To: Design office
Subject: New walking-look robot for next autumn

We sell electronic toys through family stores and want a remote-controlled humanoid toy robot, with its handset, for children from six years up. We plan on 100,000 sets a year. The ex-works price should be about 9.50 US dollars a set, without the handset's cells.

It should seem to walk as it travels, turn on the spot, dance, talk, and record and play back a child's voice. It should answer a hand waved 100 mm from its chest, and obey the handset from 3 m. The handset needs at least 15 commands, each with its own key. Face and chest should light up. Children will also pose the head, waist and arms; an arm held straight out must stay there.

On a hard floor it should travel at 0.15 to 0.3 m/s. Short-pile carpet matters too, as many playrooms have it. With its arms down it must not fall over on a board tilted by 8° in any direction. It is for dry indoor use.

Our carton leaves 345 mm of height, 150 mm of width and 120 mm of depth for the robot, with its arms at its sides and its legs however the packer leaves them. Robot, handset and the handset's cells together may weigh 520 g.

One charge should give 40 minutes of play. We supply our usual micro-USB cable, 5 V, whose plug body measures 10.6 x 8.5 mm. The handset takes two AA cells. The set must pass EN 71 and EN IEC 62115.

Our maker is a general toy factory with moulding, tool making, printing, spraying, sewing, electronics assembly and packing halls. It buys from local firms for stampings, die castings, turned and headed parts, springs, foam, magnets, motors and batteries.

# The design

## What moves, and how hard

The mass budget is 454 g with the remote, which takes about 90 g. The robot so weighs 0.364 kg x 9.81 = 3.6 N. Two loads matter: turning on the spot, and a child holding the robot while it drives.

## Stepping or gliding

| Option | What decides |
|---|---|
| True steps, three motors a leg | The body must shift 31.5 mm sideways over each foot. Four more motors of 16.9 g bring the set to 522 g before their gears. Over the limit. |
| Rigid legs on wheels | Light and cheap, but it doesn't seem to walk. |
| Driven boots under free-swinging legs | Two motors. Slowing them in turn swings the thighs. Chosen. |

The price settles it as well: two motors, and everything above the hips posed by hand.

## Legs that swing without folding

With plain free hinges at hip and knee, the body would fold down. Each leg therefore gets two parallel bars, 13.6 mm apart, from a fixed carrier in the pelvis to the boot. They keep sole and pelvis parallel, and the thigh shell turns midway between them. A rocker in the pelvis links the legs: one goes forward as the other goes back.

The thigh is 54 mm long and swings 10° each way, so the boots part by 2 x 54 x sin 10° = 18.8 mm. With boots 85.7 mm long, the depth is 104.5 mm. A swing of 20° would need 122.6 mm, more than the carton has.

If a child presses the robot down and holds its body while one boot drives, 60 mN m on a 10 mm wheel radius gives up to 6 N. The rocker's peg then sees 6 x 54 / 11 = 29 N until the stride stops meet.

## The heel gearbox

A size 130 motor lies across the middle of each boot, 33 mm ahead of the axle in the heel. It is rated at 13,000 rpm, runs at 12,000 on a level floor and gives 0.5 mN m.

- Three stages of 3:1 would give 27:1 and 0.47 m/s, which is too fast.
- Four spur stages, 8:24, 10:30, 10:25 and 9:24, give 60:1. At 200 rpm the 20 mm tyres make 0.21 m/s.
- With 90% a mesh, each axle gets 0.5 x 60 x 0.66 = 20 mN m.

In a turn on the spot the toe rollers scrape sideways. They carry about 44% of the weight: 1.6 N x 0.3 x 53.5 mm = 26 mN m. Spread over axles 63 mm apart, that is 0.4 N, or 4 mN m an axle. The paired tyres scrub too, but they carry only 1 N a boot: at a friction of 1 they slip at 10 mN m, half of what the axle gets.

The motor driver's current limit holds the axle to 60 mN m. Even with all the weight on one boot's tyres and a friction of 1, they slip at 36 mN m. Pressed down by a child they may not slip, but 60 mN m bend the last gear's teeth with only 23 MPa, and acetal yields at about 60, so the motor's own pull needs no clutch. A shove by hand can load the teeth further; that load must be worked out before release, and may still call for one. The last gear is 5 mm wide. The axle steps from 3.5 mm down to 2 mm, and each knurl is smaller than the bores that pass over it.

## Poses that stay

Lift, twist and elbow each squeeze a rubber ring, for an estimated 54 mN m. A 25 g arm with its centre 50 mm out asks 12 mN m. The shoulder swing clicks every 15° at about 70 mN m. Arms carry no wires, so swing, twist and wrist turn all round. Neck and waist carry wires and stop at 45° and 15° each way.

## One eye for hand and handset

A radio link needs its own receiver. Waving a hand already calls for an infrared one, so the same 38 kHz receiver hears the handset. Three tubes in the chest keep the light of the two emitters out of it. The handset has 19 keys in one silicone mat over a contact matrix, rather than 19 switches.

## Cell and wiring

Play takes 2.5 W x 0.67 h = 1.7 Wh. A 13 g lithium pouch cell of 0.6 Ah holds 2.2 Wh. The peak is 1.82 A for both motors, 0.46 A for sound and 0.11 A for the rest: 2.4 A, under the cell's 4 A protection.

Motor leads run through waist, hip carrier, thigh and knee to a socket in each boot. The plugs on the main board differ in pitch or poles, except the two motors'. The drives sleep while the USB cable is in.

## Pieces and how they are made

At 100,000 sets a year, moulds pay. Colour goes into the plastic, which saves spraying.

| Pieces | Material | Process and what it asks |
|---|---|---|
| Shells, drums, knee blocks, shoulder hubs, elbow links, doors, panels, keys and trim | ABS | Injection moulding; 1.6 mm walls, drafted ribs, stepped lips or dowels |
| Neck, hip carriers | PA6 | Injection moulding; the carrier is made 0.07 mm small on the radius, as nylon swells |
| Gears, gear cases, wheels, toe rollers, bars, rocker, detents | Acetal | Injection moulding; gates sunk or clear of running faces |
| Face and chest light guides | PC | Injection moulding; clear |
| Tyres, hands | TPE | Injection moulding |
| Keypad | Silicone | Pressed over carbon pills |
| Axles | C10C steel, zinc plated | Cold headed and knurled; at 200,000 a year this saves the turning |
| Detent springs | Spring steel | Coiled |
| Five boards | FR4 | Reflow soldered; pinned parts and leads are soldered afterwards |

Both boots share one gearbox design. Hubs, hip carriers, bars and elbow links also fit either side, which saves moulds.

Bought in: motors with pinions, cell, speaker, microphone, receiver, switches, steel pins, rubber rings, connectors, battery contacts, screws and inserts.

## Closing it up, and opening it again

1. Gearboxes are built first, then legs from the hip down, then arms from the hand up.
2. Rocker and legs are laid in the pelvis back, and the front closes on them.
3. Pelvis, neck and arms are laid in the torso back. Slack in the leads lets them be plugged in with the chest held 40 mm off.
4. The head closes round the neck, and the cell goes in last.

The cell is changed through a door in the back. Both battery doors have captive M2 screws in brass inserts, so they need a tool and lose no screws.

## Check against the brief

| Target | Verdict |
|---|---|
| Height 345 mm | Met: 311 mm, feet together |
| Width 150 mm, depth 120 mm | Met: about 135 mm with straight arms 10° out; 104.5 mm at full stride |
| 520 g | Met by the mass budget: 454 g |
| 0.15 to 0.3 m/s | To be tested: 0.21 m/s with both motors on, about half that if only one drove, which would be too slow for the walk. The controller therefore runs the slowed motor on at two-thirds speed, for 0.21 x (1 + 2/3) / 2 = 0.175 m/s; that may take more current, so the 40 minutes must be timed at this walk |
| Walking look, turns, dance | Provided by the two motors; to be tested |
| No fall at 8° | To be tested. Centre of mass about 125 mm high and 23.5 mm from the tipping line: 10.6° |
| Short-pile carpet | Missed: 1.95 mm under the gear case, and toe rollers that don't swivel. Before release, larger tyres and toe rollers must lift case and soles clear of the pile, and the boots' bosses close to them must make way; runs and turns on such carpet must set their size, and speed, height and the 8° tilt must then be checked again |
| Arm stays out | To be tested: 54 against 12 mN m |
| Hand at 100 mm, handset at 3 m | To be tested. The receiver sees 50° each way, so from the sides and from behind the handset works by reflection only, which stays open: if that fails at 3 m, more receivers must go into the sides and back |
| 15 commands | Met: 19 keys |
| Voice, sound and lights | Provided; to be tested |
| 40 minutes | To be tested: 1.7 of 2.2 Wh |
| USB plug, two AA cells | Met: the plug's recess is 11.4 x 9.2 mm for a body of 10.6 x 8.5 mm; the handset's bay is 29.6 x 56 mm for two cells of at most 14.5 x 50.5 mm each |
| EN 71, EN IEC 62115 | To be tested |
| 9.50 dollars | Not costed. Two motors, hand-set joints, one receiver, shared pieces, coloured plastic and headed axles serve it, but parts, moulds and assembly time must be priced before release |

The model doesn't yet have the changes that carpet asks for: it still has the 20 mm tyres, the smaller toe rollers and the bosses close to them.

Trade-offs that I accept:

- Moves are timed, as there are no encoders, so distances drift.
- Only gear drag brakes the wheels.
- Hard starts could tip the robot, so the controller starts the motors softly.
- A straight arm meets the hip before it hangs quite upright.
- Nothing is sealed.

design.py (build123d, millimetres) builds the pieces and their assembly, and ends with product, the parts list, where each made piece names the folder of its shop programs. Its other words: bodies: what moves as one, the first standing still; joins: how the copies of a body hold; joints: a tree, each at 0 in the pose drawn; flexible: thin and springy; stops: copies that meet at the end of a range; loops: pins that close a linkage; couples: gears, screws, belts and cables; followers: pushed along until they touch; rolls: how it runs on the floor; springs: their two ends; cables: drawn only; order: each copy with the way it comes from, and how far; show: about six seconds of the product at work; along: threaded on before the wire is fixed; beside: lies by the product; yearly: how many are made in a year; spec: the ratings, loads, sizes and flows of such a product; turn: leaves its place by turning; drives: what moves each axis. Part 1 of 5:

FILE: design.py
"""Remote-controlled humanoid toy robot with its infrared remote. It faces -y, and its left is +x."""

from bisect import bisect
from collections import namedtuple
from functools import cache, partial
from itertools import groupby
from math import acos, asin, atan2, cos, degrees, hypot, pi, radians, sin, sqrt, tan

from build123d import *


# ---- Mouldings
WALL, RIB = 1.6, 1.3
DRAFT, PIN_DRAFT, LEAN, SHUT_OFF = 1.0, 0.6, 1.5, 3  # walls; bosses and ribs; skins at their seam; edges of windows
PLAY, SNUG = 0.2, 0.1  # each side of a running fit; of a piece that is trapped
CORNER_R, ROOT_FILLET, TIGHT_FILLET = WALL / 2, WALL / 4, 0.3  # in the corner between two walls; round the root of a rib or boss; where roots lie close
LEAD = 0.3  # the chamfer that leads a peg into its hole
LIP_T, LIP_H = 1, 1  # at a seam one half's lip lies behind the other's skirt; both are this thick
DOWEL_D, DOWEL_L = 2.4, 2.5
FAR, PAST = 40, 0.15  # longer than any half shell is deep; how far its room reaches past the seam
ACROSS, ALONG, LEVEL = Plane.XZ, Plane.YZ, Plane.XY  # seams: front from back, outer from inner, top from bottom
FRONT, BACK, OUTER, INNER, LEFT, RIGHT, WHOLE = 1, -1, 1, -1, 1, -1, 0

# ---- Axes
HIP_Z, LEG_X, THIGH_L = 150, 31.5, 54
CRANK = 6.8  # one parallel bar lies this far ahead of hip and knee, and one as far behind
WAIST_Z, NECK_Z = 169.2, 254.2
SHOULDER_X, SHOULDER_Z, UPPER_ARM_L, FOREARM_L = 44.5, 235, 46, 42
STRIDE, NECK_TURN, WAIST_TURN = 10, 45, 15  # each way
LIFT_UP, ELBOW_BEND = 80, 90  # swing, twist and wrist carry no leads, and turn all round
KNEE_Z = HIP_Z - THIGH_L * cos(radians(STRIDE))
Pose = namedtuple("Pose", "swing lift twist elbow wrist")
POSE, HEAD_POSE = {LEFT: Pose(0, 17, 0, 57, 8), RIGHT: Pose(-15, 7, 20, 28, -15)}, 5  # the shoulders' swing rests in clicks of 15 degrees

# ---- Skins. A row: height, half width, front, back, and how full the section is in front and behind (2 is an ellipse)
HEAD = ((NECK_Z, 9.2, -9.2, 9.2, 2, 2), (256.3, 9.4, -10.6, 10, 2, 2), (258, 10.4, -16.6, 12.8, 2.3, 2), (260, 11.8, -22.2, 16, 2.8, 2.2),
        (261.5, 12.3, -23.6, 17, 3.2, 2.2), (263.5, 12.5, -24.1, 17.6, 3.7, 2.2), (266.5, 13.2, -24.4, 18.4, 4.2, 2.3), (272, 14.7, -24.6, 20, 4.5, 2.4),
        (282, 17.3, -24.6, 23.5, 4.5, 2.6), (287.5, 18.8, -24.5, 25.2, 4.4, 2.7), (292.5, 19.8, -24.3, 25.5, 4.3, 2.7), (297, 20, -23.8, 24, 4.1, 2.7),
        (303, 18.4, -21.6, 19.2, 3.4, 2.6), (307.8, 13.5, -15.4, 12.2, 2.7, 2.4), (309.8, 7.5, -8.6, 6.5, 2.2, 2.2), (310.4, 2.5, -2.5, 2.5, 2, 2))
HEAD_HOLLOW = ((30, 259.4, 0), (4, 263.4, 8), (-6.8, 266.2, 4), (-1.4, 288.8, 5), (30, 290.8, 0))  # between nape and crown, from the side: y, z, radius
TORSO = ((WAIST_Z, 15.5, -19.5, 14.4, 3.6, 3.6), (174, 20.8, -24, 16, 3.6, 4), (181, 25.6, -28.1, 17.6, 3.6, 4), (190, 27.2, -29.1, 18.4, 3.5, 4),
         (211, 28.6, -29.3, 18.6, 3.4, 4), (223, 31.4, -29, 18.6, 3.1, 4), (235, 31.8, -27.3, 18, 2.9, 3.6), (242, 31.6, -23.2, 16.6, 2.8, 3.3),
         (246.5, 30.4, -17, 14, 2.8, 3), (248.6, 24, -12, 10.5, 2.6, 2.7), (249.6, 14, -8, 7.5, 2.3, 2.3), (250, 4, -4, 4, 2, 2))
UPPER_ARM = ((-35.2, 8.2, -8.2, 8.2, 2, 2), (-32.5, 9.4, -9.4, 9.4, 2, 2), (-21, 9.7, -9.7, 9.7, 2, 2), (-8, 10.5, -10.2, 10.2, 2.3, 2.3),
             (0, 11.2, -10.4, 10.4, 2.5, 2.5), (4.5, 10.2, -10.1, 10.1, 2.6, 2.6), (8, 7.6, -8.8, 8.8, 2.6, 2.6), (10, 4.4, -6.2, 6.2, 2.4, 2.4),
             (10.6, 2, -3, 3, 2, 2))
FOREARM = ((PLAY - FOREARM_L, 7.4, -7.6, 7.6, 2.4, 2.4), (-39.5, 8.2, -8.4, 8.4, 2.6, 2.6), (-22, 9, -9.7, 9.7, 3, 3), (-7, 9.4, -10.2, 10.4, 3, 3),
           (0, 9.3, -10, 10.3, 3, 3), (4, 8.8, -9.2, 9.5, 3, 3), (7, 7.6, -7, 7.3, 3, 3), (8.8, 6, -4.8, 5, 2.6, 2.6))
PALM = ((-21, 2.9, -10.2, 10.2, 4, 4), (-19, 3.6, -10.8, 10.7, 4, 4), (-15, 3.8, -10.8, 10.6, 3.6, 3.6), (-8, 4.4, -10, 9.6, 3, 3),
        (-3, 6, -8.2, 8, 2.3, 2.3), (0, 6.6, -6.8, 6.8, 2, 2))
THIGH = ((-55, 8.4, -18.4, 6, 2.8, 3), (-48, 11.6, -21.8, 9.4, 2.8, 3.6), (-42, 12.7, -22.4, 11.4, 2.8, 3.8), (-30, 13, -20.2, 14, 2.8, 3.8),
         (-20, 13, -17.8, 16, 2.8, 3.8), (-17, 12.2, -16.4, 15.4, 2.8, 3.8), (-14.3, 10.6, -14.2, 13.6, 2.8, 3.6))
SHIN = ((10, 20.6, -3, 44.4, 3.2, 5), (24, 20.5, -6.5, 44, 3.2, 5), (39, 19.8, -10, 41.6, 3, 4.6), (52, 18.8, -12.8, 38.4, 2.9, 4.2),
        (70, 17.3, -16.4, 32.6, 2.8, 4), (79, 16.2, -17.8, 28.5, 2.8, 4), (86, 14.8, -15.2, 24.6, 2.8, 4), (90.5, 13, -12, 20.5, 2.8, 4))
INSTEP = ((7, 21.8, -37.8, 32, 2.5, 4), (15, 21.8, -37.6, 32, 2.5, 4), (24, 21.4, -35.8, 30, 2.4, 4), (31, 19.4, -31.5, 27, 2.3, 3.5),
          (36, 15, -24.5, 22, 2.2, 3), (39, 9, -15, 14, 2.1, 2.4), (40, 3, -5, 6, 2, 2))
SOLE = ((2.5, 22.6, -38.9, 46.2, 2.7, 6), (5, 22.9, -39.2, 46.5, 2.7, 6), (26, 22.7, -38.8, 46, 2.7, 6))
# The pelvis is faceted: depth from its seam, width, height, height of the middle, radius of the lower and of the upper corners
PELVIS = {FRONT: ((0, 38, 36, 150, 4.5, 4.5), (14.5, 37.45, 35.45, 150, 4.5, 4.5), (20.2, 27, 21, 149, 6, 1.5)),
          BACK: ((0, 38, 36, 150, 4.5, 4.5), (14, 37.5, 35.5, 150, 4.5, 4.5), (18, 31, 25, 149.5, 3, 3))}
# Stretches of seam that have a lip: the skin, the edge of its section, and two heights
TORSO_LIPS = tuple((TORSO, edge, *span) for edge in ("left", "right") for span in ((172.5, 181), (214.3, 221.5)))
UPPER_ARM_LIPS = tuple((UPPER_ARM, edge, -19, -10.5) for edge in ("left", "right"))
FOREARM_LIPS = ((FOREARM, "front", -38, -8), (FOREARM, "back", -38, -2))
THIGH_LIPS = ((THIGH, "front", -48, -19), (THIGH, "back", -42, -19))
BOOT_LIPS = ((SHIN, "front", 43, 77), (SHIN, "back", 28, 84), (INSTEP, "front", 17, 34), (SOLE, "back", 7, 21))

# ---- Tapping screws, 2 mm: a boss with a pilot hole enters the socket of a tube that holds the head
SCREW_D, SCREW_HEAD = 2, 3.8
LONG_SCREW, SHORT_SCREW = 8, 6
PILOT_D, PILOT_DRAFT, CLEAR_D = 1.7, 0.8, 2.3
BOSS_D, SOCKET = 4.2, 1.3
WELL_D, WELL_FLOOR = 4.3, 1.5
# way: the side that it is driven from; meet: the depth at which boss and tube meet; pilot: the hole's depth; d: the boss
Screw = namedtuple("Screw", "plane at way meet pilot d", defaults=(7.5, BOSS_D))

# ---- The battery doors' screws are captive: M2 with a waist, a washer that grips it behind the door, and a brass insert at the foot of a counterbore
CAPTIVE_HEAD, CAPTIVE_WAIST = (4, 1.6), (1.5, 5)  # diameter and length of each
KEEPER, INSERT = (1.44, 4, 0.4), (3, 3)  # the washer's bore, outside and thickness; the insert's diameter and length
INSERT_SINK, INSERT_BOSS = CAPTIVE_WAIST[1] - WELL_FLOOR, 6.8

# ---- Head. Depths are measured forward from its seam
FACE = ((0, 260.2), (6.1, 261.8), (10.1, 267), (12.4, 275), (15, 285), (16.3, 294), (14.2, 300), (8, 302.7), (0, 303.4))  # half its outline
# Depth and height of the rim round the face, which is blunt
FACE_RIM = ((20.3, 258), (20.3, 260.2), (22.6, 262), (20.5, 265), (19.7, 268), (19, 285), (19, 295), (19.9, 300), (21.4, 302))
GLOW_W, GLOW_PROUD = 1.5, 0.2
EYE_Z, EYE_W, EYE_H = 290, 25, 2.4
FACE_SEAT, GUIDE_WEB, FACE_LEDGE = 14.3, 2, 3
HEAD_SCREWS = (Screw(ACROSS, (0, 269.5), BACK, 10, 11), Screw(ACROSS, (0, 297), BACK, 10, 10))
FACE_BOARD, FACE_BOARD_T, FACE_BOARD_HOLES = ((8, -11), (11, 11)), 1, ((-5, 0), (5, 0))  # half its outline
FACE_LAMPS = ((-7.5, 9.6), (7.5, 9.6), (-4.6, -9.4), (4.6, -9.4))  # on the board
LAMP_CONE, EYE_GROOVE = 1.7, 0.5  # depth of the mirror cone before each lamp, and of the groove under the eye bar
FACE_BOARD_Z, FACE_BOARD_DEPTH, CHEEK_RIBS = 283.4, 13, 9.5

# ---- Neck and collar
NECK_D, NECK_BORE, NECK_END = 16, (9, 6), 260.9  # the neck is a piece of its own; its bore steps down
NECK_FOOT, NECK_WAIST = (17.2, 244.3, 246.7), 13  # side, bottom and top of its square foot under the torso's roof; its diameter in that roof
NECK_SEAT, HEAD_FLOOR, NECK_NOTCH = 250.1, 2.8, 1.7
NECK_GROOVE = (NECK_Z - PLAY, NECK_Z + HEAD_FLOOR + PLAY)  # bottom and top
NECK_RING = (11, 1.5, 0.15)  # a friction ring's bore and cord, and the share of the cord that is pressed flat; it holds 90 mN m
FINGER_W, STOP_H = 4.2, 2.4  # a finger that ends a turn, and the notch that it runs in
COLLAR, COLLAR_T = ((12.5, -24.6), (16, 0), (13, 13.5)), 1.2  # half its outline from above
COLLAR_CONE = ((0, 244), (19, 244), (14.5, 250), (11.2, 252.4), (10.3, NECK_Z - PLAY), (0, NECK_Z - PLAY))

# ---- Chest. Depths are measured forward from the torso's seam
RING_Z, RING_W, RING_H = 206.5, 23, 36
RING_BAND, RING_TOP = 3, 30.2
RING_SEAT, RING_WEB = 26.6, 1.2
RING_LEGS = ((-9, -11.5), (9, -11.5), (-9, 11.5), (9, 11.5))
PANEL_TOP, DOTS_Z, DOT_D = 29.6, 204.8, 2.2
MIC_Z, MIC_D, MIC_H, MIC_GRIP = 210.6, 7, 3, 0.25  # the capsule in its rubber sleeve
ROUND_KEY_Z, ROUND_KEY_D = 198.5, 6
POWER_KEY_Z, POWER_KEY = 183.5, (11.6, 5.4)
CHEST_KEYS, KEY_TOP = {"Power key": POWER_KEY_Z, "Round key": ROUND_KEY_Z}, 30.4
KEY_BACK, KEY_FLANGE, KEY_PLAY = 24, 1, 0.4
SWITCH = (6, 3.5, 5)  # side, height of the body, height over the plunger
PLUNGER_D, PLUNGER_L, PLUNGER_TRAVEL = 3.5, 2.6, 0.25
PORT_Z, PORT_PITCH, PORT_TOP = 232.5, 10.2, 30
PORT_D, PORT_BORE = 8.8, 6.2
PORT_SEAT, SENSOR_DEPTH, PORT_FOOT = 23.6, 17.5, 2.5  # the middle tube ends over the board's small parts
RECEIVER_L, RECEIVER_TIP = 8.6, PORT_TOP - 0.3  # its lens stands in the mouth of the middle port, and sees 50 degrees each way
SENSOR_BOARD, SENSOR_HOLES = (43, 11, 1), ((-18.5, 0), (18.5, 0))
MAIN_BOARD, MAIN_CORNER = (37, 46, 1.2), 3
MAIN_Z, MAIN_DEPTH = 202.3, KEY_BACK - SWITCH[2]
BRIDGE_Y, BRIDGE = -14.6, (5, 4.4, 1.1)  # the motors' driver, on the back of the main board
MAIN_HOLES = ((-15.3, -14.5), (15.3, -14.5), (-15.3, 19.5), (15.3, 19.5))
FLANK = ((-13, 183.6, 6), (0, 183, 0), (8, 183.4, 3.5), (8, 211.8, 3.5), (0, 212.2, 0), (-15.5, 211.6, 4.5))  # corners: y, z, radius
FLANK_X = 23.2  # the flank's window is open outward of this
FLANK_SEAM, SHOULDER_RIM = 0.4, (24, 31.6)  # the groove that carries the torso's seam across a flank; diameter and face of the rim round a hub
TORSO_SCREWS = tuple(Screw(ACROSS, (s * x, z), BACK, meet) for x, z, meet in ((15, 242.6, 8), (23.5, 219.5, 10), (14.2, 176.6, 12)) for s in (1, -1))

# ---- Leads. A socket or a row of solder pads: place on its board, angle, pins, pitch. Only the two motors have plugs that are alike
SOCKETS = {"cell": ((14.6, 8.4), 90, 2, 2.5), "charge": ((15.4, -2), -90, 3, 1.5), "speaker": ((-15.4, 9), 90, 2, 1.25),
           "left motor": ((8.4, -19.3), 0, 2, 2), "right motor": ((-8.4, -19.3), 0, 2, 2),
           "sensor": ((-6.5, 20), 0, 5, 1.25), "face": ((6.5, 20), 0, 3, 1.25)}
SENSOR_PADS, FACE_PADS = ((0, -3.8), 0, 5, 2), ((0, 6.6), 0, 2, 1.25)
CHARGE_PADS, MIC_PADS, RECEIVER_PADS = ((3.3, -6.4), 0, 3, 2), ((0, MIC_Z - MAIN_Z), 0, 2, 2.54), ((0, 0), 0, 3, 2.54)
EMITTER_PADS, CELL_PADS = ((0, 85), 0, 2, 2.54), ((0, 72), 0, 2, 14.6)
WIRE_D, CELL_WIRE_D, PIN_HOLE = 0.9, 1.3, 0.8  # 28 AWG; thin-walled 22 AWG; the hole for a part's pin
LEAD_SOCKET, LEAD_PLUG, LEAD_GRIP = (7.6, 6, 8), (5.8, 4.5, 7), 5  # a wire-to-wire connector of 2 mm pitch, and how deep its plug goes in
CELL_PLUG = (7, 3.8)  # JST EHR-2, which joins the cell's socket to the main board
# Slack by which the leads are plugged in with the chest held 40 mm off. Each pair lies in a loop behind the main board: where it sets out, turns and comes back
LOOPS = {"cell": ((10, -8, 210.2), (-9, -5, 208), (11.5, -4, 207.5)), "charge": ((11, -8, 200.3), (-8, -5, 200.3), (2, -2, 194)),
         "speaker": ((-12, -8, 216), (14, -5, 217), (1, -2.5, 218)), "motor": ((12.5, -8, 186), (21, -5, 197), (10, -3, 184))}
LOOP_R, LOOP_PITCH = 3.5, 1.6  # the radius of that turn; from lead to lead
# Slack by which the remote's halves lie open while its cell leads are soldered. It lies in the nose
REMOTE_LOOP = ((6.4, 0.2, 78), (5.2, 4, 80), (5, 10.5, 81), (4.6, 13, 86), (4.6, 9, 90), (4.6, 2.5, 87.5), (4.6, -0.3, 81), (4.6, -0.5, 74))

# ---- Back. Depths are measured backward from the torso's seam
CELL, CELL_X, CELL_Z = (32, 25, 9), -5, 201.3  # pouch cell 902530 with its protection board
BAY, BAY_FLOOR, BAY_WALL = (43, CELL[1] + 1), 2.8, 1.2
CELL_SOCKET, SOCKET_FENCE = (16.2, 207.5), 3  # it stands on the bay's floor beside the cell, in a fence of this height
DOOR_SEAT, DOOR_LAP, DOOR_EAR, DOOR_GAP = 12, 0.7, 7, 0.5
DOOR_FRAME, DOOR_LEDGE = ((0, 200.8), 47.8, 31.8, 3.4), 2  # the wall round the door's recess: middle, width, height, radius; the thickness of its floor
DOOR_FOOT, HOOK_X, HOOK = CELL_Z - BAY[1] / 2 - 1.7, 11, (7, 2, 1.6)  # the door's lower edge; width, length and thickness of the two hooks on it
DOOR_SCREWS = ((-15.4, 218.2), (15.4, 218.2))
SPEAKER_Z, SPEAKER_SEAT = 232, 11
SPEAKER_D, SPEAKER_OPEN = 28, 24
GRILLE_W, GRILLE = 2.2, ((-6, 16), (-2, 21), (2, 21), (6, 16))  # each slot's height over the speaker's middle, and its length
CHARGE_BOARD, CHARGE_Z, CHARGE_END = (16, 17, 1), 176.4, 14.2
CHARGE_LAMP, LAMP_WINDOW, LAMP_WINDOW_D = (-5.5, 4.2), (-8.6, 181.4), 2.5  # its place on the charge board; it is seen through a hole beside the USB plug
USB_WINDOW, USB_RECESS = (8.4, 3.6), (11.4, 9.2)  # USB micro-B: for the socket, and for a plug's body of 10.6 x 8.5
USB_Z, USB_FLOOR = CHARGE_Z + CHARGE_BOARD[2] + 1.3, CHARGE_END + 1.2  # the floor lies 0.5 before the socket's mouth; a plug leaves 1.3

# ---- Room for what is left of a gate. Three pieces lie in a close seat, whose wall has a hidden pocket: the gate's height and depth, and the pocket's reach each way
GATE_ROOM, GATE_POCKET, GATE_FLAT = 0.5, (4, 1.4), 0.35  # how far a wall stands back from a gate; a pocket's width and depth; the flat under a shoulder hub
SEAT_GATES = {"Face guide": (FACE[-1][1], FACE_SEAT + GUIDE_WEB, 0.7), "Face plate": (FACE[0][1] + GLOW_W, FACE_SEAT + GUIDE_WEB, 1.8),
              "Chest panel": (RING_Z - RING_H / 2 + RING_BAND + SNUG, RING_SEAT, 0.7)}
DOOR_GATE, NAIL_NOTCH = (BAY[0] / 2 + DOOR_LAP, CELL_Z), (5, 1.7)  # each battery door is gated at the notch by which it is lifted

# ---- Waist, pelvis and hips
WAIST_D = 26
WAIST_FLANGE, WAIST_BORE = 23.6, 14
WAIST_GROOVE, WAIST_RING = (WAIST_Z - PLAY, 171.2), (18, 1.5, 0.15)  # the ring holds 240 mN m
PELVIS_SCREWS = (Screw(ACROSS, (0, 160.5), BACK, 5), Screw(ACROSS, (0, 140), BACK, 5.5))
CARRIER_D, CARRIER_DRAFT, CARRIER_WALL = 18.6, 0.5, 2  # the fixed tube on which a hip drum turns
CARRIER_SWELL = 0.07  # its nylon is moulded this much smaller on the radius, and swells to size in room air
CARRIER_FLANGE = (-24.5, -22.3, 22, 32.3)  # its two faces from the middle of the leg, its width and its height
CARRIER_PEG, CARRIER_LUG, CARRIER_WINDOW = 4.4, (4, 3), (6, 11)  # the bars' pegs; width and length of the stride's stops; the leads' way
FLANGE_SLOT = (4.6, 2.4)  # the depth at which the ribs that hold that flange begin, and their height
ROCKER_ARM, ROCKER_Y, ROCKER_T = 12, 12.7, 3.2
ROCKER_PEG, ROCKER_POST, ROCKER_R = 4.6, 6, 11  # the pegs bear this far from the hip axis
DRUM_D, DRUM_EDGE = 27, 2
DRUM_IN, DRUM_OUT = -12.2, 12  # its ends, from the middle of the leg
SLEEVE_D, SLEEVE_PLAY, SLEEVE_END = 22, 0.25, -22
SLEEVE_FLANGE = (-16.9, -15.4, 24.8)  # its two faces and its diameter
DRUM_BEARING = -7.3  # the rib that is the drum's outer bearing
CAP_D, CAP_SEAT = 18.8, 9.5
CAP_FLANGE = (21.6, 1.1)  # diameter and thickness
SHIELDS = ((8.4, -10, 7.4, 13.7), (6, -7.2, 5.6, 14.4))  # one on the other on the drum's front: half width, bottom, top, depth
SHIELD_X, SHIELD_BOSS = -2.5, (6.4, 15)  # the boss on them: diameter and depth
HIP_NECK = ((0, -10.9), (4.6, -10.7), (7.3, -7), (7.5, 0), (7.3, 7), (4.6, 10.7), (0, 10.9))  # half its section
HIP_NECK_END, HIP_FLANGE, THIGH_ROOF = -18.5, 1.1, 2.4  # the thigh's thick roof sits over the neck's flange
DRUM_SCREW, DRUM_DOWEL = Screw(ACROSS, (2.9, 8.5), BACK, -SOCKET), (4.6, -6.5)

# ---- Thigh and knee
THIGH_SCREW = Screw(ALONG, (2.3, -29.5), INNER, -3.8)
THIGH_CHIN, THIGH_HEEL, KNEE_ARCH = -50.9, -45.7, 26  # at its seam: its lower edge before and behind the knee, and the diameter of the arch between
THIGH_STRIP = (-41, -21, 4.4, 0.6)  # the strip on its front: bottom, top, width, height
THIGH_RIBS = ((-11.8, -26), (-6, THIGH[-1][0]))  # they tie the knee's pegs to wall and roof: place and top of each
THIGH_SPAR = 7  # the level rib through those pegs ends here
THIGH_GUSSET = (6, 3.6)  # how far the ribs of its screw's boss reach, and the depth at which they begin
BLOCK_R, BLOCK_HALF = 12, 8
BLOCK_TONGUE = (9, 18.5)  # half width and height
BLOCK_PEGS, PEG_D = ((-5, 14.6), (5, 14.6)), 3
BLOCK_DOWELS = ((-7.9, -3.5), (-5.5, 9.4))
EAR_D, EAR_FACE, EAR_BEVEL = 22.4, 15.8, 2.3  # the knee discs
HEEL_R, HEEL_HALF = 4.4, 11.4  # the lug behind each disc
EAR_SLOT = (12.5, 1.5, 47)  # length, width, slant
KNEE_POST = 5.2  # the drafted posts of the bars, at the boot's seam; the front one takes the knee screw
KNEE_SCREW = Screw(ALONG, (0, KNEE_Z), INNER, -BLOCK_HALF - PLAY - SOCKET, d=KNEE_POST - 0.2)
BAR_W, BAR_T, BAR_EYE, BAR_PLAY = 3.6, 4, 1.5, 0.15  # the wall of an eye, and its play across

# ---- Boot, measured from the floor under the middle of its knee discs
WELT = ((-45, 0), (50, 0), (50, 24.4), (34, 24.4), (8, 21.4), (-7, 20), (-13, 11.5), (-30.5, 11.5), (-33.5, 14.6), (-45, 14.6))  # the sole from the side
ANKLE, ANKLE_FACE = (19, 34.3), 24.2
ANKLE_D, ANKLE_DISH = 31, 19.5
ANKLE_WAY = (12, 27, 17, 28)  # here the hollows of ankle ring and sole run into one
SHIN_PLATE = (10.5, 80, 0.5)  # on the shin's front: half width, top, height
MOTOR_SOCKET = (10, 9, 64)  # the top of the socket that ends the leg's leads
BOOT_SCREWS = (KNEE_SCREW, Screw(ALONG, (26, 56), INNER, 7), Screw(ALONG, (-14, 32.5), INNER, 4), Screw(ALONG, (-34.6, 8.8), INNER, -1.5))
ROLLER_Y, ROLLER_D, ROLLER_W = -26.5, 9, 12
ROLLER_PIN = (2, 20)

# ---- Gearbox: 8:24, 10:30, 10:25 and 9:24 make 60:1. Places along the shafts count from the boot's seam
MODULE, SHIFT, BACKLASH, ROOT_R = 0.5, 0.4, 0.1, 0.15
STAGES = ((9, 24), (10, 25), (10, 30), (8, 24))  # pinion and wheel, from the axle back to the motor
STAGE_ANGLES = (150, 160, 190, 185)  # the way from each shaft to the next
TYRE_D, WHEEL_D, WHEEL_W, WHEEL_X, WHEEL_CAP = 20, 16, 4.4, 14.4, 0.8
AXLE_D, AXLE_Y = 2, 27
AXLE_STEPS = (3.5, 2.8, 2.5)  # between the wheels' seats: the journal in the case, the gear's seat, the journal in the cover
CASE_WALL, CASE_FLOOR, CASE_STEP, CASE_RIM = 1.2, 1.7, 9.2, 12.4
CASE_R = CASE_WALL / 2  # in its corners
COVER_T, COVER_ROOF, CRADLE_END = 1.8, 15.2, -8
MOTOR_X = CASE_STEP - CASE_WALL - CASE_R
MOTOR_D, MOTOR_FLATS, MOTOR_L = 20.1, 15.1, 25  # motor size 130
MOTOR_BOSS, MOTOR_TAIL, MOTOR_SHAFT = (6.1, 1.6), (10, 2), (2, 9)  # diameter and length; the tail is the boss on its end cap
MOTOR_STOP = 7.5  # a post of the boot faces that end cap this far from the shaft
CLUSTERS = ((1.9, 7.2, 9.6), (6.8, 9.9, 12.2), (9.4, 12.6, 15))  # where each pinion starts, and where its wheel starts and ends
AXLE_GEAR = (1.9, 6.9)  # where it starts and ends; 60 mN m bend its teeth with 23 MPa
MOTOR_PINION = (11, 15)
GEAR_PIN_D, GEAR_PINS = 1.5, ((-0.8, 14), (-0.8, 14), (MOTOR_X + SNUG, 10))  # where each starts, and its length
GEAR_DISH = (2.1, 4.2, 0.5)  # the radii and depth of the ring in a gear's or wheel's face in which its gate lies
CASE_LUGS, CASE_SCREWS = ((32, 22), (-22, 18)), ((20.5, 24.5), (-12.5, 24.6))
CASE_DOWELS, CASE_DOWEL_D = ((26.4, 21.6), (-17.3, 22)), 2
SHAFTS = [(AXLE_Y, TYRE_D / 2)]
for (small, large), slant in zip(STAGES, STAGE_ANGLES):
    centres = MODULE * (small + large) / 2
    SHAFTS.append((SHAFTS[-1][0] + centres * cos(radians(slant)), SHAFTS[-1][1] + centres * sin(radians(slant))))

# ---- Shoulder, measured from the lift axis
HUB_D, HUB_FACE, HUB_BACK = 20.5, -11.6, -15
TONGUE_R, TONGUE_HALF = 9.2, 4
HUB_NECK, HUB_FLANGE = (10.6, -17.4), (14, -19.3)  # the diameter of each, and where it ends
HUB_BORE, HUB_POST = 7.4, 4.8  # detent and spring ride on the post
SLOT_END, CREST_R = 6, 10.6  # the arm's slot ends this many degrees over the horizontal; the tongue's crest stops it
CLICKS, CLICK_H, CLICK_W, CLICK_R = 24, 0.6, 1.3, 5.2
DETENT_W, DETENT_R, DETENT_T = 14.2, 1.5, 1.6  # it clicks on at 70 mN m
SPRING = (0.6, 6.6, 3, 10, 5.8)  # wire, outside, active coils, free and fitted length
SPRING_END, SPRING_CAP = HUB_FLANGE[1] - CLICK_H - DETENT_T - SPRING[4], (7, 0.6)  # a screw's flange holds it there: diameter and thickness
POST_D, PIVOT_RING, RING_ROOM = 5, (5, 2, 0.24), 2.8  # lift, twist and elbow hold 54 mN m; the arm held out asks 12

# ---- Arm
CUFF_Z, BUTTON_Z, BUTTON_D = -21, -26.5, 6.6
ARM_PANEL, FOREARM_PAD = (10.4, -7, 0.35), (9, -12.5, 0.4)  # under the shoulder's slot and under the elbow's: width, bottom, height
UPPER_ARM_SCREWS = (Screw(ACROSS, (0, 0), BACK, -TONGUE_HALF - PLAY - SOCKET, 13, POST_D), Screw(ACROSS, (0, -15.5), BACK, -1))
EYE_R, EYE_HALF = 7.1, 3.5  # the elbow link's eye
STALK_HALF, STALK_TOP = 5.6, 10.6
TWIST_PEG, WRIST_PEG, SWIVEL_L = (8.6, 12.4, 1.9), (7, 10.6, 2.4), 2.1  # journal, flange and the flange's height; the journal's length
TWIST_RING_Z, LINK_BORE, WRIST_GRIP = 17.7, 2.3, 0.3
FOREARM_SCREWS = (Screw(ALONG, (0, 0), INNER, -EYE_HALF - PLAY - SOCKET, 11.5, POST_D), Screw(ALONG, (0, -30), INNER, -1.5))
PLATE, PLATE_Z = (12, 20.5, 4.6), -6.5  # width, length, corner radius
PLATE_SEAT, PLATE_T = 9.9, 1.2
PLATE_PEGS = ((0, -7.4), (0, -12.6))

# ---- Hand, measured from the wrist
KNUCKLE_Z, FINGER_PITCH = -18.5, 5.2
FINGER_DS, FINGER_BENDS = (5.7, 5.6, 5.4), (12, 36, 56)  # of the three bones
PHALANGES, FINGER_TIPS = (10.5, 7.5), (5.6, 7, 6.2, 4.2)  # the first two bones; the last of each finger
THUMB, THUMB_X, THUMB_DS = ((-4.5, -4.6), (-14.5, -8.5), (-18.6, -15.5), (-19.2, -24)), -1, (6.8, 6.2, 5.8)

# ---- Remote, standing on its end with its keys toward -y. Outlines are halves
REMOTE_AT, REMOTE_TURN = (-128, 7, 0), 42
REMOTE = ((6.5, 0), (12.6, 3.8), (20, 20), (20.7, 24.5), (18.2, 31.5), (18.2, 44), (20, 53), (24.6, 61.5), (24, 69.5), (21, 85.5), (17, 91.5), (5.8, 96.5))
REMOTE_FIELD = ((6, 2.6), (10.6, 4.6), (14.6, 34), (15.8, 53), (20.4, 63.5), (17.8, 83), (7.2, 90), (5.6, 86.6))  # the sunk panel
REMOTE_STEP = ((14.6, 55), (5, 55), (3.5, 56.6))
CHEVRON, CHEVRON_HOLE_Z = ((6, 3.2), (10.4, 21.2), (9.4, 22.8), (0, 18.2)), 14.2
REMOTE_FRONT, REMOTE_PANEL, REMOTE_BACK = 7.2, 6, 18  # from its seam
NOSE_Z, NOSE_W = 94.7, 10.6
NOSE_RECESS = ((3.6, 88.2), (4.9, 90.5), (4.9, 98))
RIM_GROOVES = (((18, 80), (24, 82.5)), ((19.6, 68), (26, 69)), ((16.4, 56), (24, 60.6)), ((9.4, 0), (11.6, 7)))  # the ends of each
PAD_Z, PAD_D = 73.5, 7.4
ARROW_R, ARROW = 5.5, (10.6, 7)  # where an arrow starts; its width and length
ROUND_KEYS, DIMPLES = ((14.8, 68.5, 6), (9.3, 61.2, 6.6)), ((9.5, 83.3, 2.4), (12.5, 79.3, 3.2))  # x, z, diameter
KEY_ROWS = ((49.3, 10.3), (40.8, 9.6), (32.2, 9.1))  # height and pitch
KEY_SIZE, LAST_KEY_Z = (7, 5), 24.3
MAT_T, MAT_BASE, KEY_H, KEY_TRAVEL = 1.7, 0.8, 3.4, 0.6
SKIRT, PILL, AIR_WAY = 0.75, (3, 0.5), (0.8, 0.3)  # a skirt's thickness, measured level; diameter and height; width and depth
REMOTE_BOARD, REMOTE_BOARD_T = ((15, 19.5), (15.8, 31), (15.8, 47.5), (21, 62), (18.6, 80), (10, 88)), 1.2
REMOTE_SCREWS = (*(Screw(ACROSS, (s * 13, 80.8), BACK, -4) for s in (1, -1)), Screw(ACROSS, (0, 7), BACK, -4))
AA_D, AA_L, AA_X = 14.3, 50.3, 7.3  # IEC R6 cells
AA_BAY, AA_FLOOR = (29.6, 19.5, 75.5), 1.9  # width, bottom, top
LID_T, LID_SINK, LID_SCREWS = 1.5, 1.8, ((0, 14.8), (0, 80.2))
CONTACT, CONTACT_TAB = (11, 0.4), (4, 1)  # width and thickness


# ================================================================ Features that many pieces share
def spot(plane, at, depth):
    """The point of a seam's sketch, at a depth along its normal."""
    return plane.from_local_coords((*at, depth))


def fused(first, *others):
    return Compound((first.fuse(*others) if others else first).solids())


def less(first, *others):
    return Compound(first.cut(*others).solids())


def within(first, other):
    both = first.intersect(other)
    return Compound(both.solids())


def sharp_edges(shape, edges, inside):
    """Those of the edges at which two faces of the shape meet in a sharp inside corner, or in an outside one."""
    sides = {edge: [] for edge in edges}
    for face in shape.faces():
        for edge in face.edges():
            if edge in sides:
                sides[edge].append((face.normal_at(edge @ 0.5), edge % 0.5))
    turn = lambda first, second: first[0].cross(second[0]).dot(first[1])
    return [edge for edge, pair in sides.items() if len(pair) == 2 and turn(*pair) * (-1 if inside else 1) > 0.2]


def blended(body, *features, r=ROOT_FILLET):
    """Bosses, ribs or walls joined to a body, with a fillet round their roots."""
    both = fused(body, *features)
    return both.fillet(r, sharp_edges(both, new_edges(body, *features, combined=both), True))


def eased(shape, plane, depth, r):
    """A pocket or block with its edges at one depth rounded."""
    level = lambda edge: all(abs(plane.to_local_coords(edge @ t).Z - depth) < 0.01 for t in (0, 0.5, 1))
    return shape.fillet(r, shape.edges().filter_by(level))


def rounded(room, where):
    """The room in a shell, with those of its corners rounded whose middles lie where they are wanted."""
    return room.fillet(CORNER_R, [edge for edge in sharp_edges(room, room.edges(), False) if where(edge @ 0.5)])


def post(plane, at, start, end, d, draft=PIN_DRAFT):
    """A round boss, pin or hole, d across at its start, that widens by its draft toward its end."""
    base = Plane(spot(plane, at, start), x_dir=plane.x_dir, z_dir=plane.z_dir * (1 if end > start else -1))
    base = Plane(base.origin, x_dir=base.x_dir * cos(0.6) + base.y_dir * sin(0.6), z_dir=base.z_dir)
    length = abs(end - start)
    return Solid.make_cone(d / 2, d / 2 + length * tan(radians(draft)), length, base) if draft else Solid.make_cylinder(d / 2, length, base)


def both_sides(half):
    """A whole outline from its right half, which runs from bottom to top."""
    return [*half, *((-u, v) for u, v in reversed(half) if u)]


def box(u0, u1, v0, v1):
    u0, u1 = sorted((u0, u1))
    return [(u0, v0), (u1, v0), (u1, v1), (u0, v1)]


def polar(r, angle, centre=(0, 0)):
    return centre[0] + r * cos(radians(angle)), centre[1] + r * sin(radians(angle))


def inset(points, by):
    """An outline with each side moved inward."""
    way = 1 if sum(a[0] * b[1] - b[0] * a[1] for a, b in zip(points, [*points[1:], points[0]])) > 0 else -1
    moved = []
    for before, here, after in zip([points[-1], *points], points, [*points[1:], points[0]]):
        a, b = (Vector(here) - Vector(before)).normalized(), (Vector(after) - Vector(here)).normalized()
        step = Vector(-a.Y - b.Y, a.X + b.X) * (way * by / (1 + a.dot(b)))
        moved.append((here[0] + step.X, here[1] + step.Y))
    return moved


def outline(points, r=0):
    """A polygon. Its corners are rounded by one radius, or each by its own."""
    face = Face(Wire.make_polygon(points))
    for radius, run in groupby(zip(points, r if isinstance(r, (list, tuple)) else [r] * len(points)), lambda corner: corner[1]):
        if radius:
            corners = face.vertices()
            face = face.fillet_2d(radius, [min(corners, key=lambda corner: (Vector(corner) - Vector(point)).length) for point, _ in run])
    return face


def oblong(at, width, height, r=None, angle=0):
    """A rectangle with round corners; without a radius, a slot."""
    with BuildSketch() as shape:
        with Locations(at):
            if r:
                RectangleRounded(width, height, r, rotation=angle)
            else:
                SlotOverall(max(width, height), min(width, height), rotation=angle + 90 * (height > width))
    return shape.sketch.face()


def prism(plane, shape, start, end, draft=DRAFT):
    """An outline carried from start to end, narrowing by its draft on the way."""
    face = plane.offset(start) * (shape if isinstance(shape, Face) else outline(shape))
    way = plane.z_dir * (end - start)
    face = face if face.normal_at().dot(way) > 0 else -face
    return Solid.extrude_taper(face, way, draft) if draft else Solid.extrude(face, way)


def rib(plane, points, tip, root, draft=PIN_DRAFT):
    """A rib or pocket that has its outline at the tip and widens toward the root."""
    return prism(plane, inset(points, -abs(root - tip) * tan(radians(draft))), root, tip, draft)


def stack(plane, *levels):
    """Straight flanks through outlines, each given as (depth, face)."""
    return Solid.make_loft([plane.offset(depth) * face.outer_wire() for depth, face in levels], ruled=True)


def turned(profile, axis=Axis.Z, at=(0, 0, 0), start=37, fillets=0):
    """A ring or stud from its profile of (radius, place along the axis)."""
    frame = Plane(at, z_dir=axis.direction)
    face = outline([frame.from_local_coords((*polar(r, start), along)) for r, along in profile], fillets)
    return Solid.revolve(face, 360, Axis(at, axis.direction))


def peg(plane, at, tip, root, d, draft=PIN_DRAFT, lead=LEAD):
    """A post that is d across at its chamfered tip."""
    step, r = lead if root > tip else -lead, d / 2
    profile = [(0, tip), (r - lead, tip), (r, tip + step), (r + (abs(root - tip) - lead) * tan(radians(draft)), root), (0, root)]
    return turned(profile, Axis((0, 0, 0), plane.z_dir), spot(plane, at, 0))


def peg_hole(plane, at, mouth, bottom, d, draft=0, lead=LEAD):
    """A hole that is d across at its chamfered mouth."""
    way, r = 1 if bottom > mouth else -1, d / 2
    profile = [(0, mouth - way * SNUG), (r + lead + SNUG, mouth - way * SNUG), (r, mouth + way * lead), (r - (abs(bottom - mouth) - lead) * tan(radians(draft)), bottom), (0, bottom)]
    return turned(profile, Axis((0, 0, 0), plane.z_dir), spot(plane, at, 0))


def half_space(plane, side, depth=0):
    """All that lies on one side of a seam."""
    return prism(plane, box(-200, 200, -200, 400), side * depth, side * 200, 0)


def sweep_room(width, turn, reach, toward):
    """The outline that a finger of this width clears as a flange turns each way past it."""
    edge = [(-width / 2 / sin(radians(turn)), 0), polar(reach, turn, polar(width / 2, turn + 90)), polar(1.6 * reach, turn / 2)]
    points = [*edge, *((u, -v) for u, v in reversed(edge[1:]))]
    return [polar(hypot(u, v), degrees(atan2(v, u)) + toward) for u, v in points]


# ---- Lofted skins
@cache
def slopes(rows, k):
    """Of each size, at both ends of the stretch that leads up to row k."""
    rate = lambda j, i: (rows[j][i] - rows[j - 1][i]) / (rows[j][0] - rows[j - 1][0])
    mean = lambda here, near: 2 * here * near / (here + near) if here * near > 0 else 0
    return [[mean(rate(k, i), rate(j, i)) for j in (max(k - 1, 1), min(k + 1, len(rows) - 1))] for i in range(1, 6)]


def row_at(rows, z):
    """The row at any height, on curves that pass through the given rows and never overshoot them."""
    z = min(max(z, rows[0][0]), rows[-1][0])
    k = min(bisect([row[0] for row in rows], z), len(rows) - 1)
    step = rows[k][0] - rows[k - 1][0]
    t, sizes = (z - rows[k - 1][0]) / step, []
    for i, (p, q) in enumerate(slopes(rows, k), 1):
        sizes.append((1 + 2 * t) * (1 - t) ** 2 * rows[k - 1][i] + t * (1 - t) ** 2 * step * p + t * t * (3 - 2 * t) * rows[k][i] + t * t * (t - 1) * step * q)
    return sizes


def row_under(rows, z, wall):
    """The row one wall under the skin: where a ball of that radius rolls along its inside."""
    if not wall:
        return (z, *row_at(rows, z))
    ball = [(row_at(rows, z + wall * sin(a)), wall * cos(a)) for a in (radians(k) for k in range(-90, 91, 6))]
    inmost, outmost = (min, max) if wall > 0 else (max, min)
    return (z, inmost(r[0] - w for r, w in ball), outmost(r[1] + w for r, w in ball), inmost(r[2] - w for r, w in ball), *row_at(rows, z)[3:])


def arch(plane, side, row, lean, past):
    """One half of a skin's section, from seam to seam; it leans in from there by its draft."""
    z, half_width, front, back, full_front, full_back = row
    if plane is ACROSS:
        middle, half, (height, full) = 0, half_width, (-front, full_front) if side == FRONT else (back, full_back)
        fullness = (full, full)
    else:
        middle, half, height, fullness = (front + back) / 2, (back - front) / 2, half_width, (full_back, full_front)
    slope, points = min(lean, 0.25 * half / height), []
    for k in range(17):
        c, s, n = cos(k * pi / 16), abs(sin(k * pi / 16)), fullness[k > 8]
        r = (abs(c) ** n + s ** n) ** (-1 / n)
        points.append(spot(plane, (middle + (half - slope * height * r * s) * r * c, z), side * height * r * s))
    ways = [(plane.z_dir * side * way - plane.x_dir * slope) * (height * pi / 16) for way in (1, -1)]
    if past:
        return Edge.make_spline([points[0] - ways[0] / 2, *points, points[-1] + ways[1] / 2], ways, parameters=[-0.5, *range(17), 16.5], scale=False)
    return Edge.make_spline(points, ways, parameters=list(range(17)), scale=False)


def section(plane, side, row, lean):
    if side == WHOLE:
        return Wire([arch(plane, s, row, lean, False) for s in (1, -1)])
    edge = arch(plane, side, row, lean, True)
    return Wire([edge, Edge.make_line(edge @ 1, edge @ 0)])

@cache
def skin(rows, seam, side, wall=0.0, domed=False, span=None):
    """A lofted body, or its half on one side of the seam. With a wall: the room under it, which reaches a little past the seam."""
    plane, ends = ACROSS if seam == "across" else ALONG, (rows[0][0] + wall, rows[-1][0] - wall)
    beyond = lambda a, b, z: (z, *(p + (q - p) * (z - a[0]) / (b[0] - a[0]) for p, q in zip(a[1:], b[1:])))
    rows = (beyond(*rows[:2], rows[0][0] - 0.6), *rows, *([] if domed else [beyond(*rows[-2:], rows[-1][0] + 0.6)]))
    low, high = span or (ends[0] - 0.6, ends[1] + 0.6)
    high = min(high, ends[1] + 0.6 * (not domed))
    fine = [row_under(rows, low + (high - low) * k / 400, wall) for k in range(401)]
    columns, rim = (1, 2, 3) if plane is ALONG or side == WHOLE else (1, 2) if side == FRONT else (1, 3), 1 if plane is ACROSS else 2
    run = [0]
    for a, b in zip(fine, fine[1:]):
        run.append(run[-1] + hypot(b[0] - a[0], max(abs(b[i] - a[i]) for i in columns)))
    count, sections = min(max(round(run[-1] / 2), 6), 40), []
    for k in range(count + 1):
        j = min(bisect(run, run[-1] * k / count), 400)
        a, b, t = fine[j - 1], fine[j], (run[-1] * k / count - run[j - 1]) / (run[j] - run[j - 1])
        steep = min(hypot(1, (b[rim] - a[rim]) / (b[0] - a[0])), 2)
        sections.append(section(plane, side, [p + (q - p) * t for p, q in zip(a, b)], tan(radians(LEAN)) * steep))
    body, height = Solid.make_loft(sections), box(-100, 100, ends[0], ends[1] + 5 * domed)
    if side == WHOLE:
        return body if span else within(body, both_ways(plane, height, FAR))
    return within(body, prism(plane, height, -PAST * side * bool(wall), side * FAR))


def both_ways(plane, shape, depth, draft=DRAFT):
    """An outline drafted to both sides of a seam."""
    return fused(prism(plane, shape, 0, depth, draft), prism(plane, shape, 0, -depth, draft))


def capsule(start, end, d):
    start, end, r = Vector(start), Vector(end), d / 2
    frame, length = Plane(start, z_dir=end - start), (end - start).length
    point = lambda u, w: frame.from_local_coords((*polar(u, 37), w))
    edges = [Edge.make_three_point_arc(point(0, -r), point(r / sqrt(2), -r / sqrt(2)), point(r, 0)), Edge.make_line(point(r, 0), point(r, length)),
             Edge.make_three_point_arc(point(r, length), point(r / sqrt(2), length + r / sqrt(2)), point(0, length + r)),
             Edge.make_line(point(0, length + r), point(0, -r))]
    return Solid.revolve(Face(Wire(edges)), 360, Axis(start, end - start))


# ---- Half shells. A form is a function of side and wall that gives the outside of a shell, or the room in it
def seam_hole(free, hidden, d, plane=ACROSS):
    """An upright hole in a seam, between two heights. Its free end leans, for the mould's halves to shut on."""
    way = 1 if hidden > free else -1
    return within(post(LEVEL, (0, 0), free - way, hidden, d, 0), both_ways(plane, box(-d, d, *sorted((free, hidden + 2 * way))), d, SHUT_OFF))


def hollow(form, side, *swellings):
    return less(fused(form(side), *swellings), form(side, WALL))


@cache
def beyond_wall(form, plane, side):
    """All that lies outside the middle of a half shell's wall."""
    return less(half_space(plane, side, -PAST / 2), form(side, WALL / 2))


def rooted(form, plane, side, *features):
    """Bosses and ribs, ended in the middle of the wall that they stand on."""
    return less(fused(*features), beyond_wall(form, plane, side))


def boss(screw):
    return peg(screw.plane, screw.at, screw.meet, screw.meet - screw.way * FAR, screw.d)


def pilot_hole(plane, at, mouth, bottom):
    return post(plane, at, mouth + (0.5 if mouth > bottom else -0.5), bottom, PILOT_D, -PILOT_DRAFT)


def pilot(screw):
    return pilot_hole(screw.plane, screw.at, screw.meet, screw.meet - screw.way * screw.pilot)


def tube(screw):
    return post(screw.plane, screw.at, screw.meet - screw.way * SOCKET, screw.way * FAR, screw.d + 2.4)


def well(screw):
    """The socket for the boss, the hole for the shank and the well for the head."""
    plane, at, way, meet = screw[:4]
    return fused(peg_hole(plane, at, meet - way * SOCKET, meet, screw.d + 2 * SNUG), post(plane, at, meet - way / 2, meet + 2 * way, CLEAR_D, 0),
                 post(plane, at, meet + way * WELL_FLOOR, way * FAR, WELL_D))


def screw_bosses(screws, side):
    return [tube(s) if s.way == side else boss(s) for s in screws]


def gussets(screws, side, reach, start, crossed=False):
    """A rib each way from a boss or tube, or a cross of them, which takes the shear between the two halves."""
    arms = [(reach, RIB / 2), (RIB / 2, reach)][:1 + crossed]
    return [rib(s.plane, box(s.at[0] - u, s.at[0] + u, s.at[1] - v, s.at[1] + v), side * start, side * FAR) for s in screws for u, v in arms]


def screw_holes(screws, side):
    return [well(s) if s.way == side else pilot(s) for s in screws]


def pivot_bosses(screw, side):
    """A screw boss that is also a pivot: a plain post with a lead-in, between two crosses of ribs that are its thrust faces."""
    plane, at, way, meet = screw[:4]
    cross = gussets([screw], side, screw.d + 0.6, abs(meet) - SOCKET + 0.02, True)
    if side == way:
        return [tube(screw), *cross]
    return [boss(screw), *cross]


def dowels(plane, places, side):
    """Pins on the first half, and on the second the bosses that they enter."""
    return [peg(plane, at, -DOWEL_L, FAR, DOWEL_D) if side > 0 else post(plane, at, 0, -FAR, DOWEL_D + 2.2) for at in places]


def dowel_holes(plane, places, depth=6):
    return [peg_hole(plane, at, 0, -depth, DOWEL_D + 1.5 * SNUG, PIN_DRAFT) for at in places]


def lip_walls(side):
    """How far under the skin the lip of the first half, or the rebate of the second, begins and ends."""
    return (LIP_T + SNUG, 2 * LIP_T + SNUG, 0) if side > 0 else (LIP_T, 2 * (LIP_T + SNUG), PLAY)


def lip(plane, side, band):
    """A lip with the drafted pad that it stands on, or its rebate. band gives the outline between two depths under the skin, and longer by so much."""
    outer, inner, more = lip_walls(side)
    if side < 0:
        return prism(plane, band(outer, inner, more), PAST, -LIP_H - PAST, 0)
    return stack(plane, (-LIP_H, band(outer, inner, more)), (FAR / 2, band(outer, inner + FAR / 2 * tan(radians(PIN_DRAFT)), more)))


def skin_band(rows, edge, low, high, outer, inner, more):
    column, way = {"left": (1, 1), "right": (1, -1), "front": (2, 1), "back": (3, 1)}[edge]
    heights = [low - more + (high - low + 2 * more) * k / 12 for k in range(13)]
    a, b = (Edge.make_spline([Vector(way * row_under(rows, z, wall)[column], z) for z in heights]) for wall in (outer, inner))
    return Face(Wire([a, Edge.make_line(a @ 1, b @ 1), b, Edge.make_line(b @ 0, a @ 0)]))


def lips(plane, side, stretches):
    """The lips along a lofted skin's seam, or their rebates."""
    return [lip(plane, side, partial(skin_band, *stretch)) for stretch in stretches]


def seam_lips(form, plane, side, stretches):
    return rooted(form, plane, side, *lips(plane, side, stretches)) if side > 0 else lips(plane, side, stretches)


def lip_mode(side):
    return Mode.ADD if side > 0 else Mode.SUBTRACT


def insert_seat(at, face):
    """Under a door's seat on a back: a counterbore in which the screw's washer rides, and the insert's hole."""
    floor = face + INSERT_SINK
    return fused(post(ACROSS, at, floor, face - SNUG, KEEPER[1] + 0.3), post(ACROSS, at, floor - 0.5, floor + INSERT[1] + 1, INSERT[0], -PIN_DRAFT))


def insert_pad(at, face, toward):
    """The boss round it, joined to the wall of the bay."""
    (x, z), r = at, INSERT_BOSS / 2
    return prism(ACROSS, outline(box(x - r, x + r, *sorted((z - toward * r, z + toward * (r + 0.2)))), [r - 0.2] * 2 + [0.5] * 2 if toward > 0 else [0.5] * 2 + [r - 0.2] * 2),
                 face - 1, face + INSERT_SINK + INSERT[1] + 2, PIN_DRAFT)


def gate_pocket(piece):
    """In the wall of this piece's seat, facing its gate. It is open to the inside only."""
    (z, depth, reach), (width, size) = SEAT_GATES[piece], GATE_POCKET
    return rib(ACROSS, box(-width / 2, width / 2, z - reach, z + reach), depth + size, depth - 3 * WALL, SHUT_OFF)


def ring_bore(ring):
    """The bore that squeezes a friction ring on its shaft."""
    bore, cord, squeeze = ring
    return bore + 2 * cord * (1 - squeeze)


def mirrored(piece):
    return mirror(piece, Plane.YZ)


# ================================================================ Head
def head_hollow(wall=0.0):
    shape = outline([p[:2] for p in HEAD_HOLLOW], [p[2] for p in HEAD_HOLLOW])
    return prism(ALONG, Face(shape.outer_wire().offset_2d(wall, Kind.INTERSECTION)) if wall else shape, -FAR, FAR, 0)


@cache
def head_form(side, wall=0.0):
    return less(skin(HEAD, "across", side, wall, True), head_hollow(wall))


def face_outline(by):
    points = both_sides(FACE)
    return Face(Wire([Edge.make_spline([Vector(p) for p in inset(points, by)], periodic=True, parameters=list(range(len(points) + 1)))]))


def face_prism(by, start, end):
    """The face's outline, moved inward and carried from start to end with draft."""
    return stack(ACROSS, (start, face_outline(by)), (end, face_outline(by + (end - start) * tan(radians(DRAFT)))))


def face_pocket(by, start):
    """The same, widening toward the front."""
    return stack(ACROSS, (start, face_outline(by)), (start + 15, face_outline(by - 15 * tan(radians(DRAFT)))))


def head_opening():
    return seam_hole(NECK_Z - 1, NECK_Z + HEAD_FLOOR + 0.5, ring_bore(NECK_RING))


def head_floor(side):
    """It is thickened under the neck's flange."""
    return prism(ACROSS, box(-FAR, FAR, NECK_Z, NECK_Z + HEAD_FLOOR), -side, side * FAR, -PIN_DRAFT)


def flange_room():
    low, high, r = NECK_Z + HEAD_FLOOR, NECK_END + PLAY, NECK_D / 2 + PLAY
    return turned([(0, low - 0.05), (r, low + SNUG), (r, high - 1), (r - 1.2, high), (0, high + 0.15)])


def make_head_front():
    finger = rib(ACROSS, box(-FINGER_W / 2, FINGER_W / 2, NECK_Z + 1, NECK_END + 1.1), NECK_D / 2 + 0.3, FAR)
    tip = rib(ACROSS, box(-FINGER_W / 2, FINGER_W / 2, NECK_END - NECK_NOTCH + 0.3, NECK_END + 1.1), NECK_BORE[1] / 2 + 0.3, NECK_D / 2 + 1)
    room = fused(less(skin(HEAD, "across", FRONT, WALL, True), head_floor(FRONT)), flange_room())
    with BuildPart() as head:
        add(less(skin(HEAD, "across", FRONT, 0.0, True), head_hollow(WALL)))
        add(less(room, half_space(ACROSS, FRONT, FACE_SEAT - WALL), finger, tip), mode=Mode.SUBTRACT)
        add(head_opening(), mode=Mode.SUBTRACT)
        add(face_pocket(-SNUG, FACE_SEAT), mode=Mode.SUBTRACT)  # the light guide's seat
        add(prism(ALONG, [*((-depth, z) for depth, z in FACE_RIM), (-FAR, FACE_RIM[-1][1] + 6), (-FAR, NECK_Z)], -FAR, FAR, 0), mode=Mode.SUBTRACT)
        add([face_pocket(FACE_LEDGE, FACE_SEAT - 2 * WALL), gate_pocket("Face guide")], mode=Mode.SUBTRACT)
    return head.part


def make_head_back():
    """The hollow's wall reaches forward past the seam, and four ribs on it centre the cheeks."""
    ribs = [rib(ACROSS, box(s * 7.5, s * FAR, z - WALL / 2, z + WALL / 2), CHEEK_RIBS, CHEEK_RIBS / 2) for s in (LEFT, RIGHT) for z in (268, 272)]
    rooms = [rounded(room, lambda at: at.Y > 0 and at.Z > NECK_GROOVE[1] + WALL) for room in less(head_form(BACK, WALL), head_floor(BACK)).solids()]
    shell = fused(less(skin(HEAD, "across", BACK, 0.0, True), *rooms), within(skin(HEAD, "across", FRONT, SNUG, True), head_hollow(WALL)))
    with BuildPart() as head:
        add(blended(shell, rooted(head_form, ACROSS, BACK, *screw_bosses(HEAD_SCREWS, BACK))))
        add(within(fused(*ribs), skin(HEAD, "across", FRONT, WALL + SNUG, True)))
        add([head_hollow(), head_opening(), flange_room(), *screw_holes(HEAD_SCREWS, BACK)], mode=Mode.SUBTRACT)
    return head.part


def eye_bar(play, start):
    return prism(ACROSS, oblong((0, EYE_Z), EYE_W + 2 * play + 0.3, EYE_H + 2 * play + 0.3), start, start + 14)


def make_face_guide():
    """A clear web with the face's outline and the eye bar standing on it. A cone before each lamp mirrors its light into the web;
    a 45 degree facet all round turns it up into the outline, and a groove into the eye bar."""
    web, ahead = FACE_SEAT + GUIDE_WEB, Axis((0, 0, 0), ACROSS.z_dir)
    blank = stack(ACROSS, (FACE_SEAT, face_outline(GUIDE_WEB)), (web, face_outline(0)), (web + 12, face_outline(12 * tan(radians(DRAFT)))))
    groove = [(1 - FACE_SEAT, EYE_Z - EYE_GROOVE - 1), (-FACE_SEAT - EYE_GROOVE, EYE_Z), (1 - FACE_SEAT, EYE_Z + EYE_GROOVE + 1)]
    with BuildPart() as guide:
        add(less(blank, face_pocket(GLOW_W, web)))
        add(eye_bar(0, web - 0.5))
        add(head_form(FRONT, -GLOW_PROUD), mode=Mode.INTERSECT)
        add([prism(ALONG, groove, -EYE_W / 2, EYE_W / 2, 0), gate_pocket("Face plate")], mode=Mode.SUBTRACT)
        add([turned([(0, web - LAMP_CONE), (SNUG, web - LAMP_CONE), (LAMP_CONE + SNUG, web), (0, web)], ahead, (x, 0, FACE_BOARD_Z + z)) for x, z in FACE_LAMPS], mode=Mode.SUBTRACT)
        for at in ((x, FACE_BOARD_Z + z) for x, z in FACE_BOARD_HOLES):
            add([post(ACROSS, at, FACE_BOARD_DEPTH, FACE_SEAT + 0.5, BOSS_D), post(ACROSS, at, FACE_BOARD_DEPTH + SHORT_SCREW, web - 0.5, BOSS_D)])
            add(pilot_hole(ACROSS, at, FACE_BOARD_DEPTH, FACE_BOARD_DEPTH + SHORT_SCREW + 0.5), mode=Mode.SUBTRACT)
        add([post(ACROSS, s.at, FACE_SEAT - 1, web + 1, BOSS_D + 0.6, 0) for s in HEAD_SCREWS], mode=Mode.SUBTRACT)
    return guide.part


def make_face_plate():
    """Its two bosses take the head's screws, which so clamp guide, front and back."""
    web = FACE_SEAT + GUIDE_WEB
    with BuildPart() as plate:
        add(within(face_prism(GLOW_W + SNUG, web, web + 14), head_form(FRONT)))
        add(within(face_prism(GLOW_W + SNUG + 1.1, web - 1, web + 14), head_form(FRONT, WALL)), mode=Mode.SUBTRACT)
        add(within(fused(*screw_bosses(HEAD_SCREWS, FRONT)), head_form(FRONT, WALL / 2)))
        add([eye_bar(SNUG, web - 0.5), *screw_holes(HEAD_SCREWS, FRONT)], mode=Mode.SUBTRACT)
    return plate.part


def neck_bore(by=0):
    (wide, narrow), bottom = (d / 2 + by for d in NECK_BORE), NECK_FOOT[1]
    return turned([(0, bottom - 1), (wide + SNUG, bottom - 1), (wide, NECK_SEAT + 1.4), (narrow + 0.08, NECK_SEAT + 3), (narrow, NECK_END + 1), (0, NECK_END + 1)])


def make_neck():
    """One tough tube that torso and head both close on: a square foot, a groove with round corners for the friction ring, and a notch whose ends stop the turn."""
    r, waist, root, (low, high), (side, bottom, top) = NECK_D / 2, NECK_WAIST / 2, NECK_RING[0] / 2, NECK_GROOVE, NECK_FOOT
    profile = [(0, top - 1, 0), (waist, top - 1, 0), (waist, NECK_SEAT, LEAD), (r, NECK_SEAT + 0.05, 0), (r, low - SNUG, 0), (root, low, 0.8), (root, high, 0.8), (r, high + SNUG, 0),
               (r, NECK_END - 1.1, 0), (r - 1.1, NECK_END - 0.15, 0), (0, NECK_END, 0)]
    with BuildPart() as neck:
        revolve(ALONG * outline([p[:2] for p in profile], [p[2] for p in profile]), Axis.Z)
        add(both_ways(ACROSS, box(-side / 2, side / 2, bottom, top), side / 2, PIN_DRAFT))
        add([neck_bore(), prism(LEVEL, sweep_room(FINGER_W, NECK_TURN, NECK_D, -90), NECK_END - NECK_NOTCH, NECK_END + 1, 0)], mode=Mode.SUBTRACT)
    return neck.part


def collar_outline(by=0):
    return outline(inset(both_sides(COLLAR), by), [7, 30, 6, 6, 30, 7])


def collar_skin(height):
    return skin(TORSO, "across", WHOLE, -height, True, (236, 260))


def collar_bore():
    return post(LEVEL, (0, 0), NECK_Z - PLAY, 240, NECK_D + 2 * PLAY, DRAFT)


def make_collar():
    with BuildPart() as collar:
        add(fused(collar_skin(COLLAR_T + SNUG), turned(COLLAR_CONE)))
        add(prism(LEVEL, collar_outline(), 237, 256), mode=Mode.INTERSECT)
        add(collar_skin(SNUG), mode=Mode.SUBTRACT)
        add(collar_bore(), mode=Mode.SUBTRACT)
    return collar.part


# ================================================================ Torso
def torso_form(side, wall=0.0):
    return skin(TORSO, "across", side, wall, True)
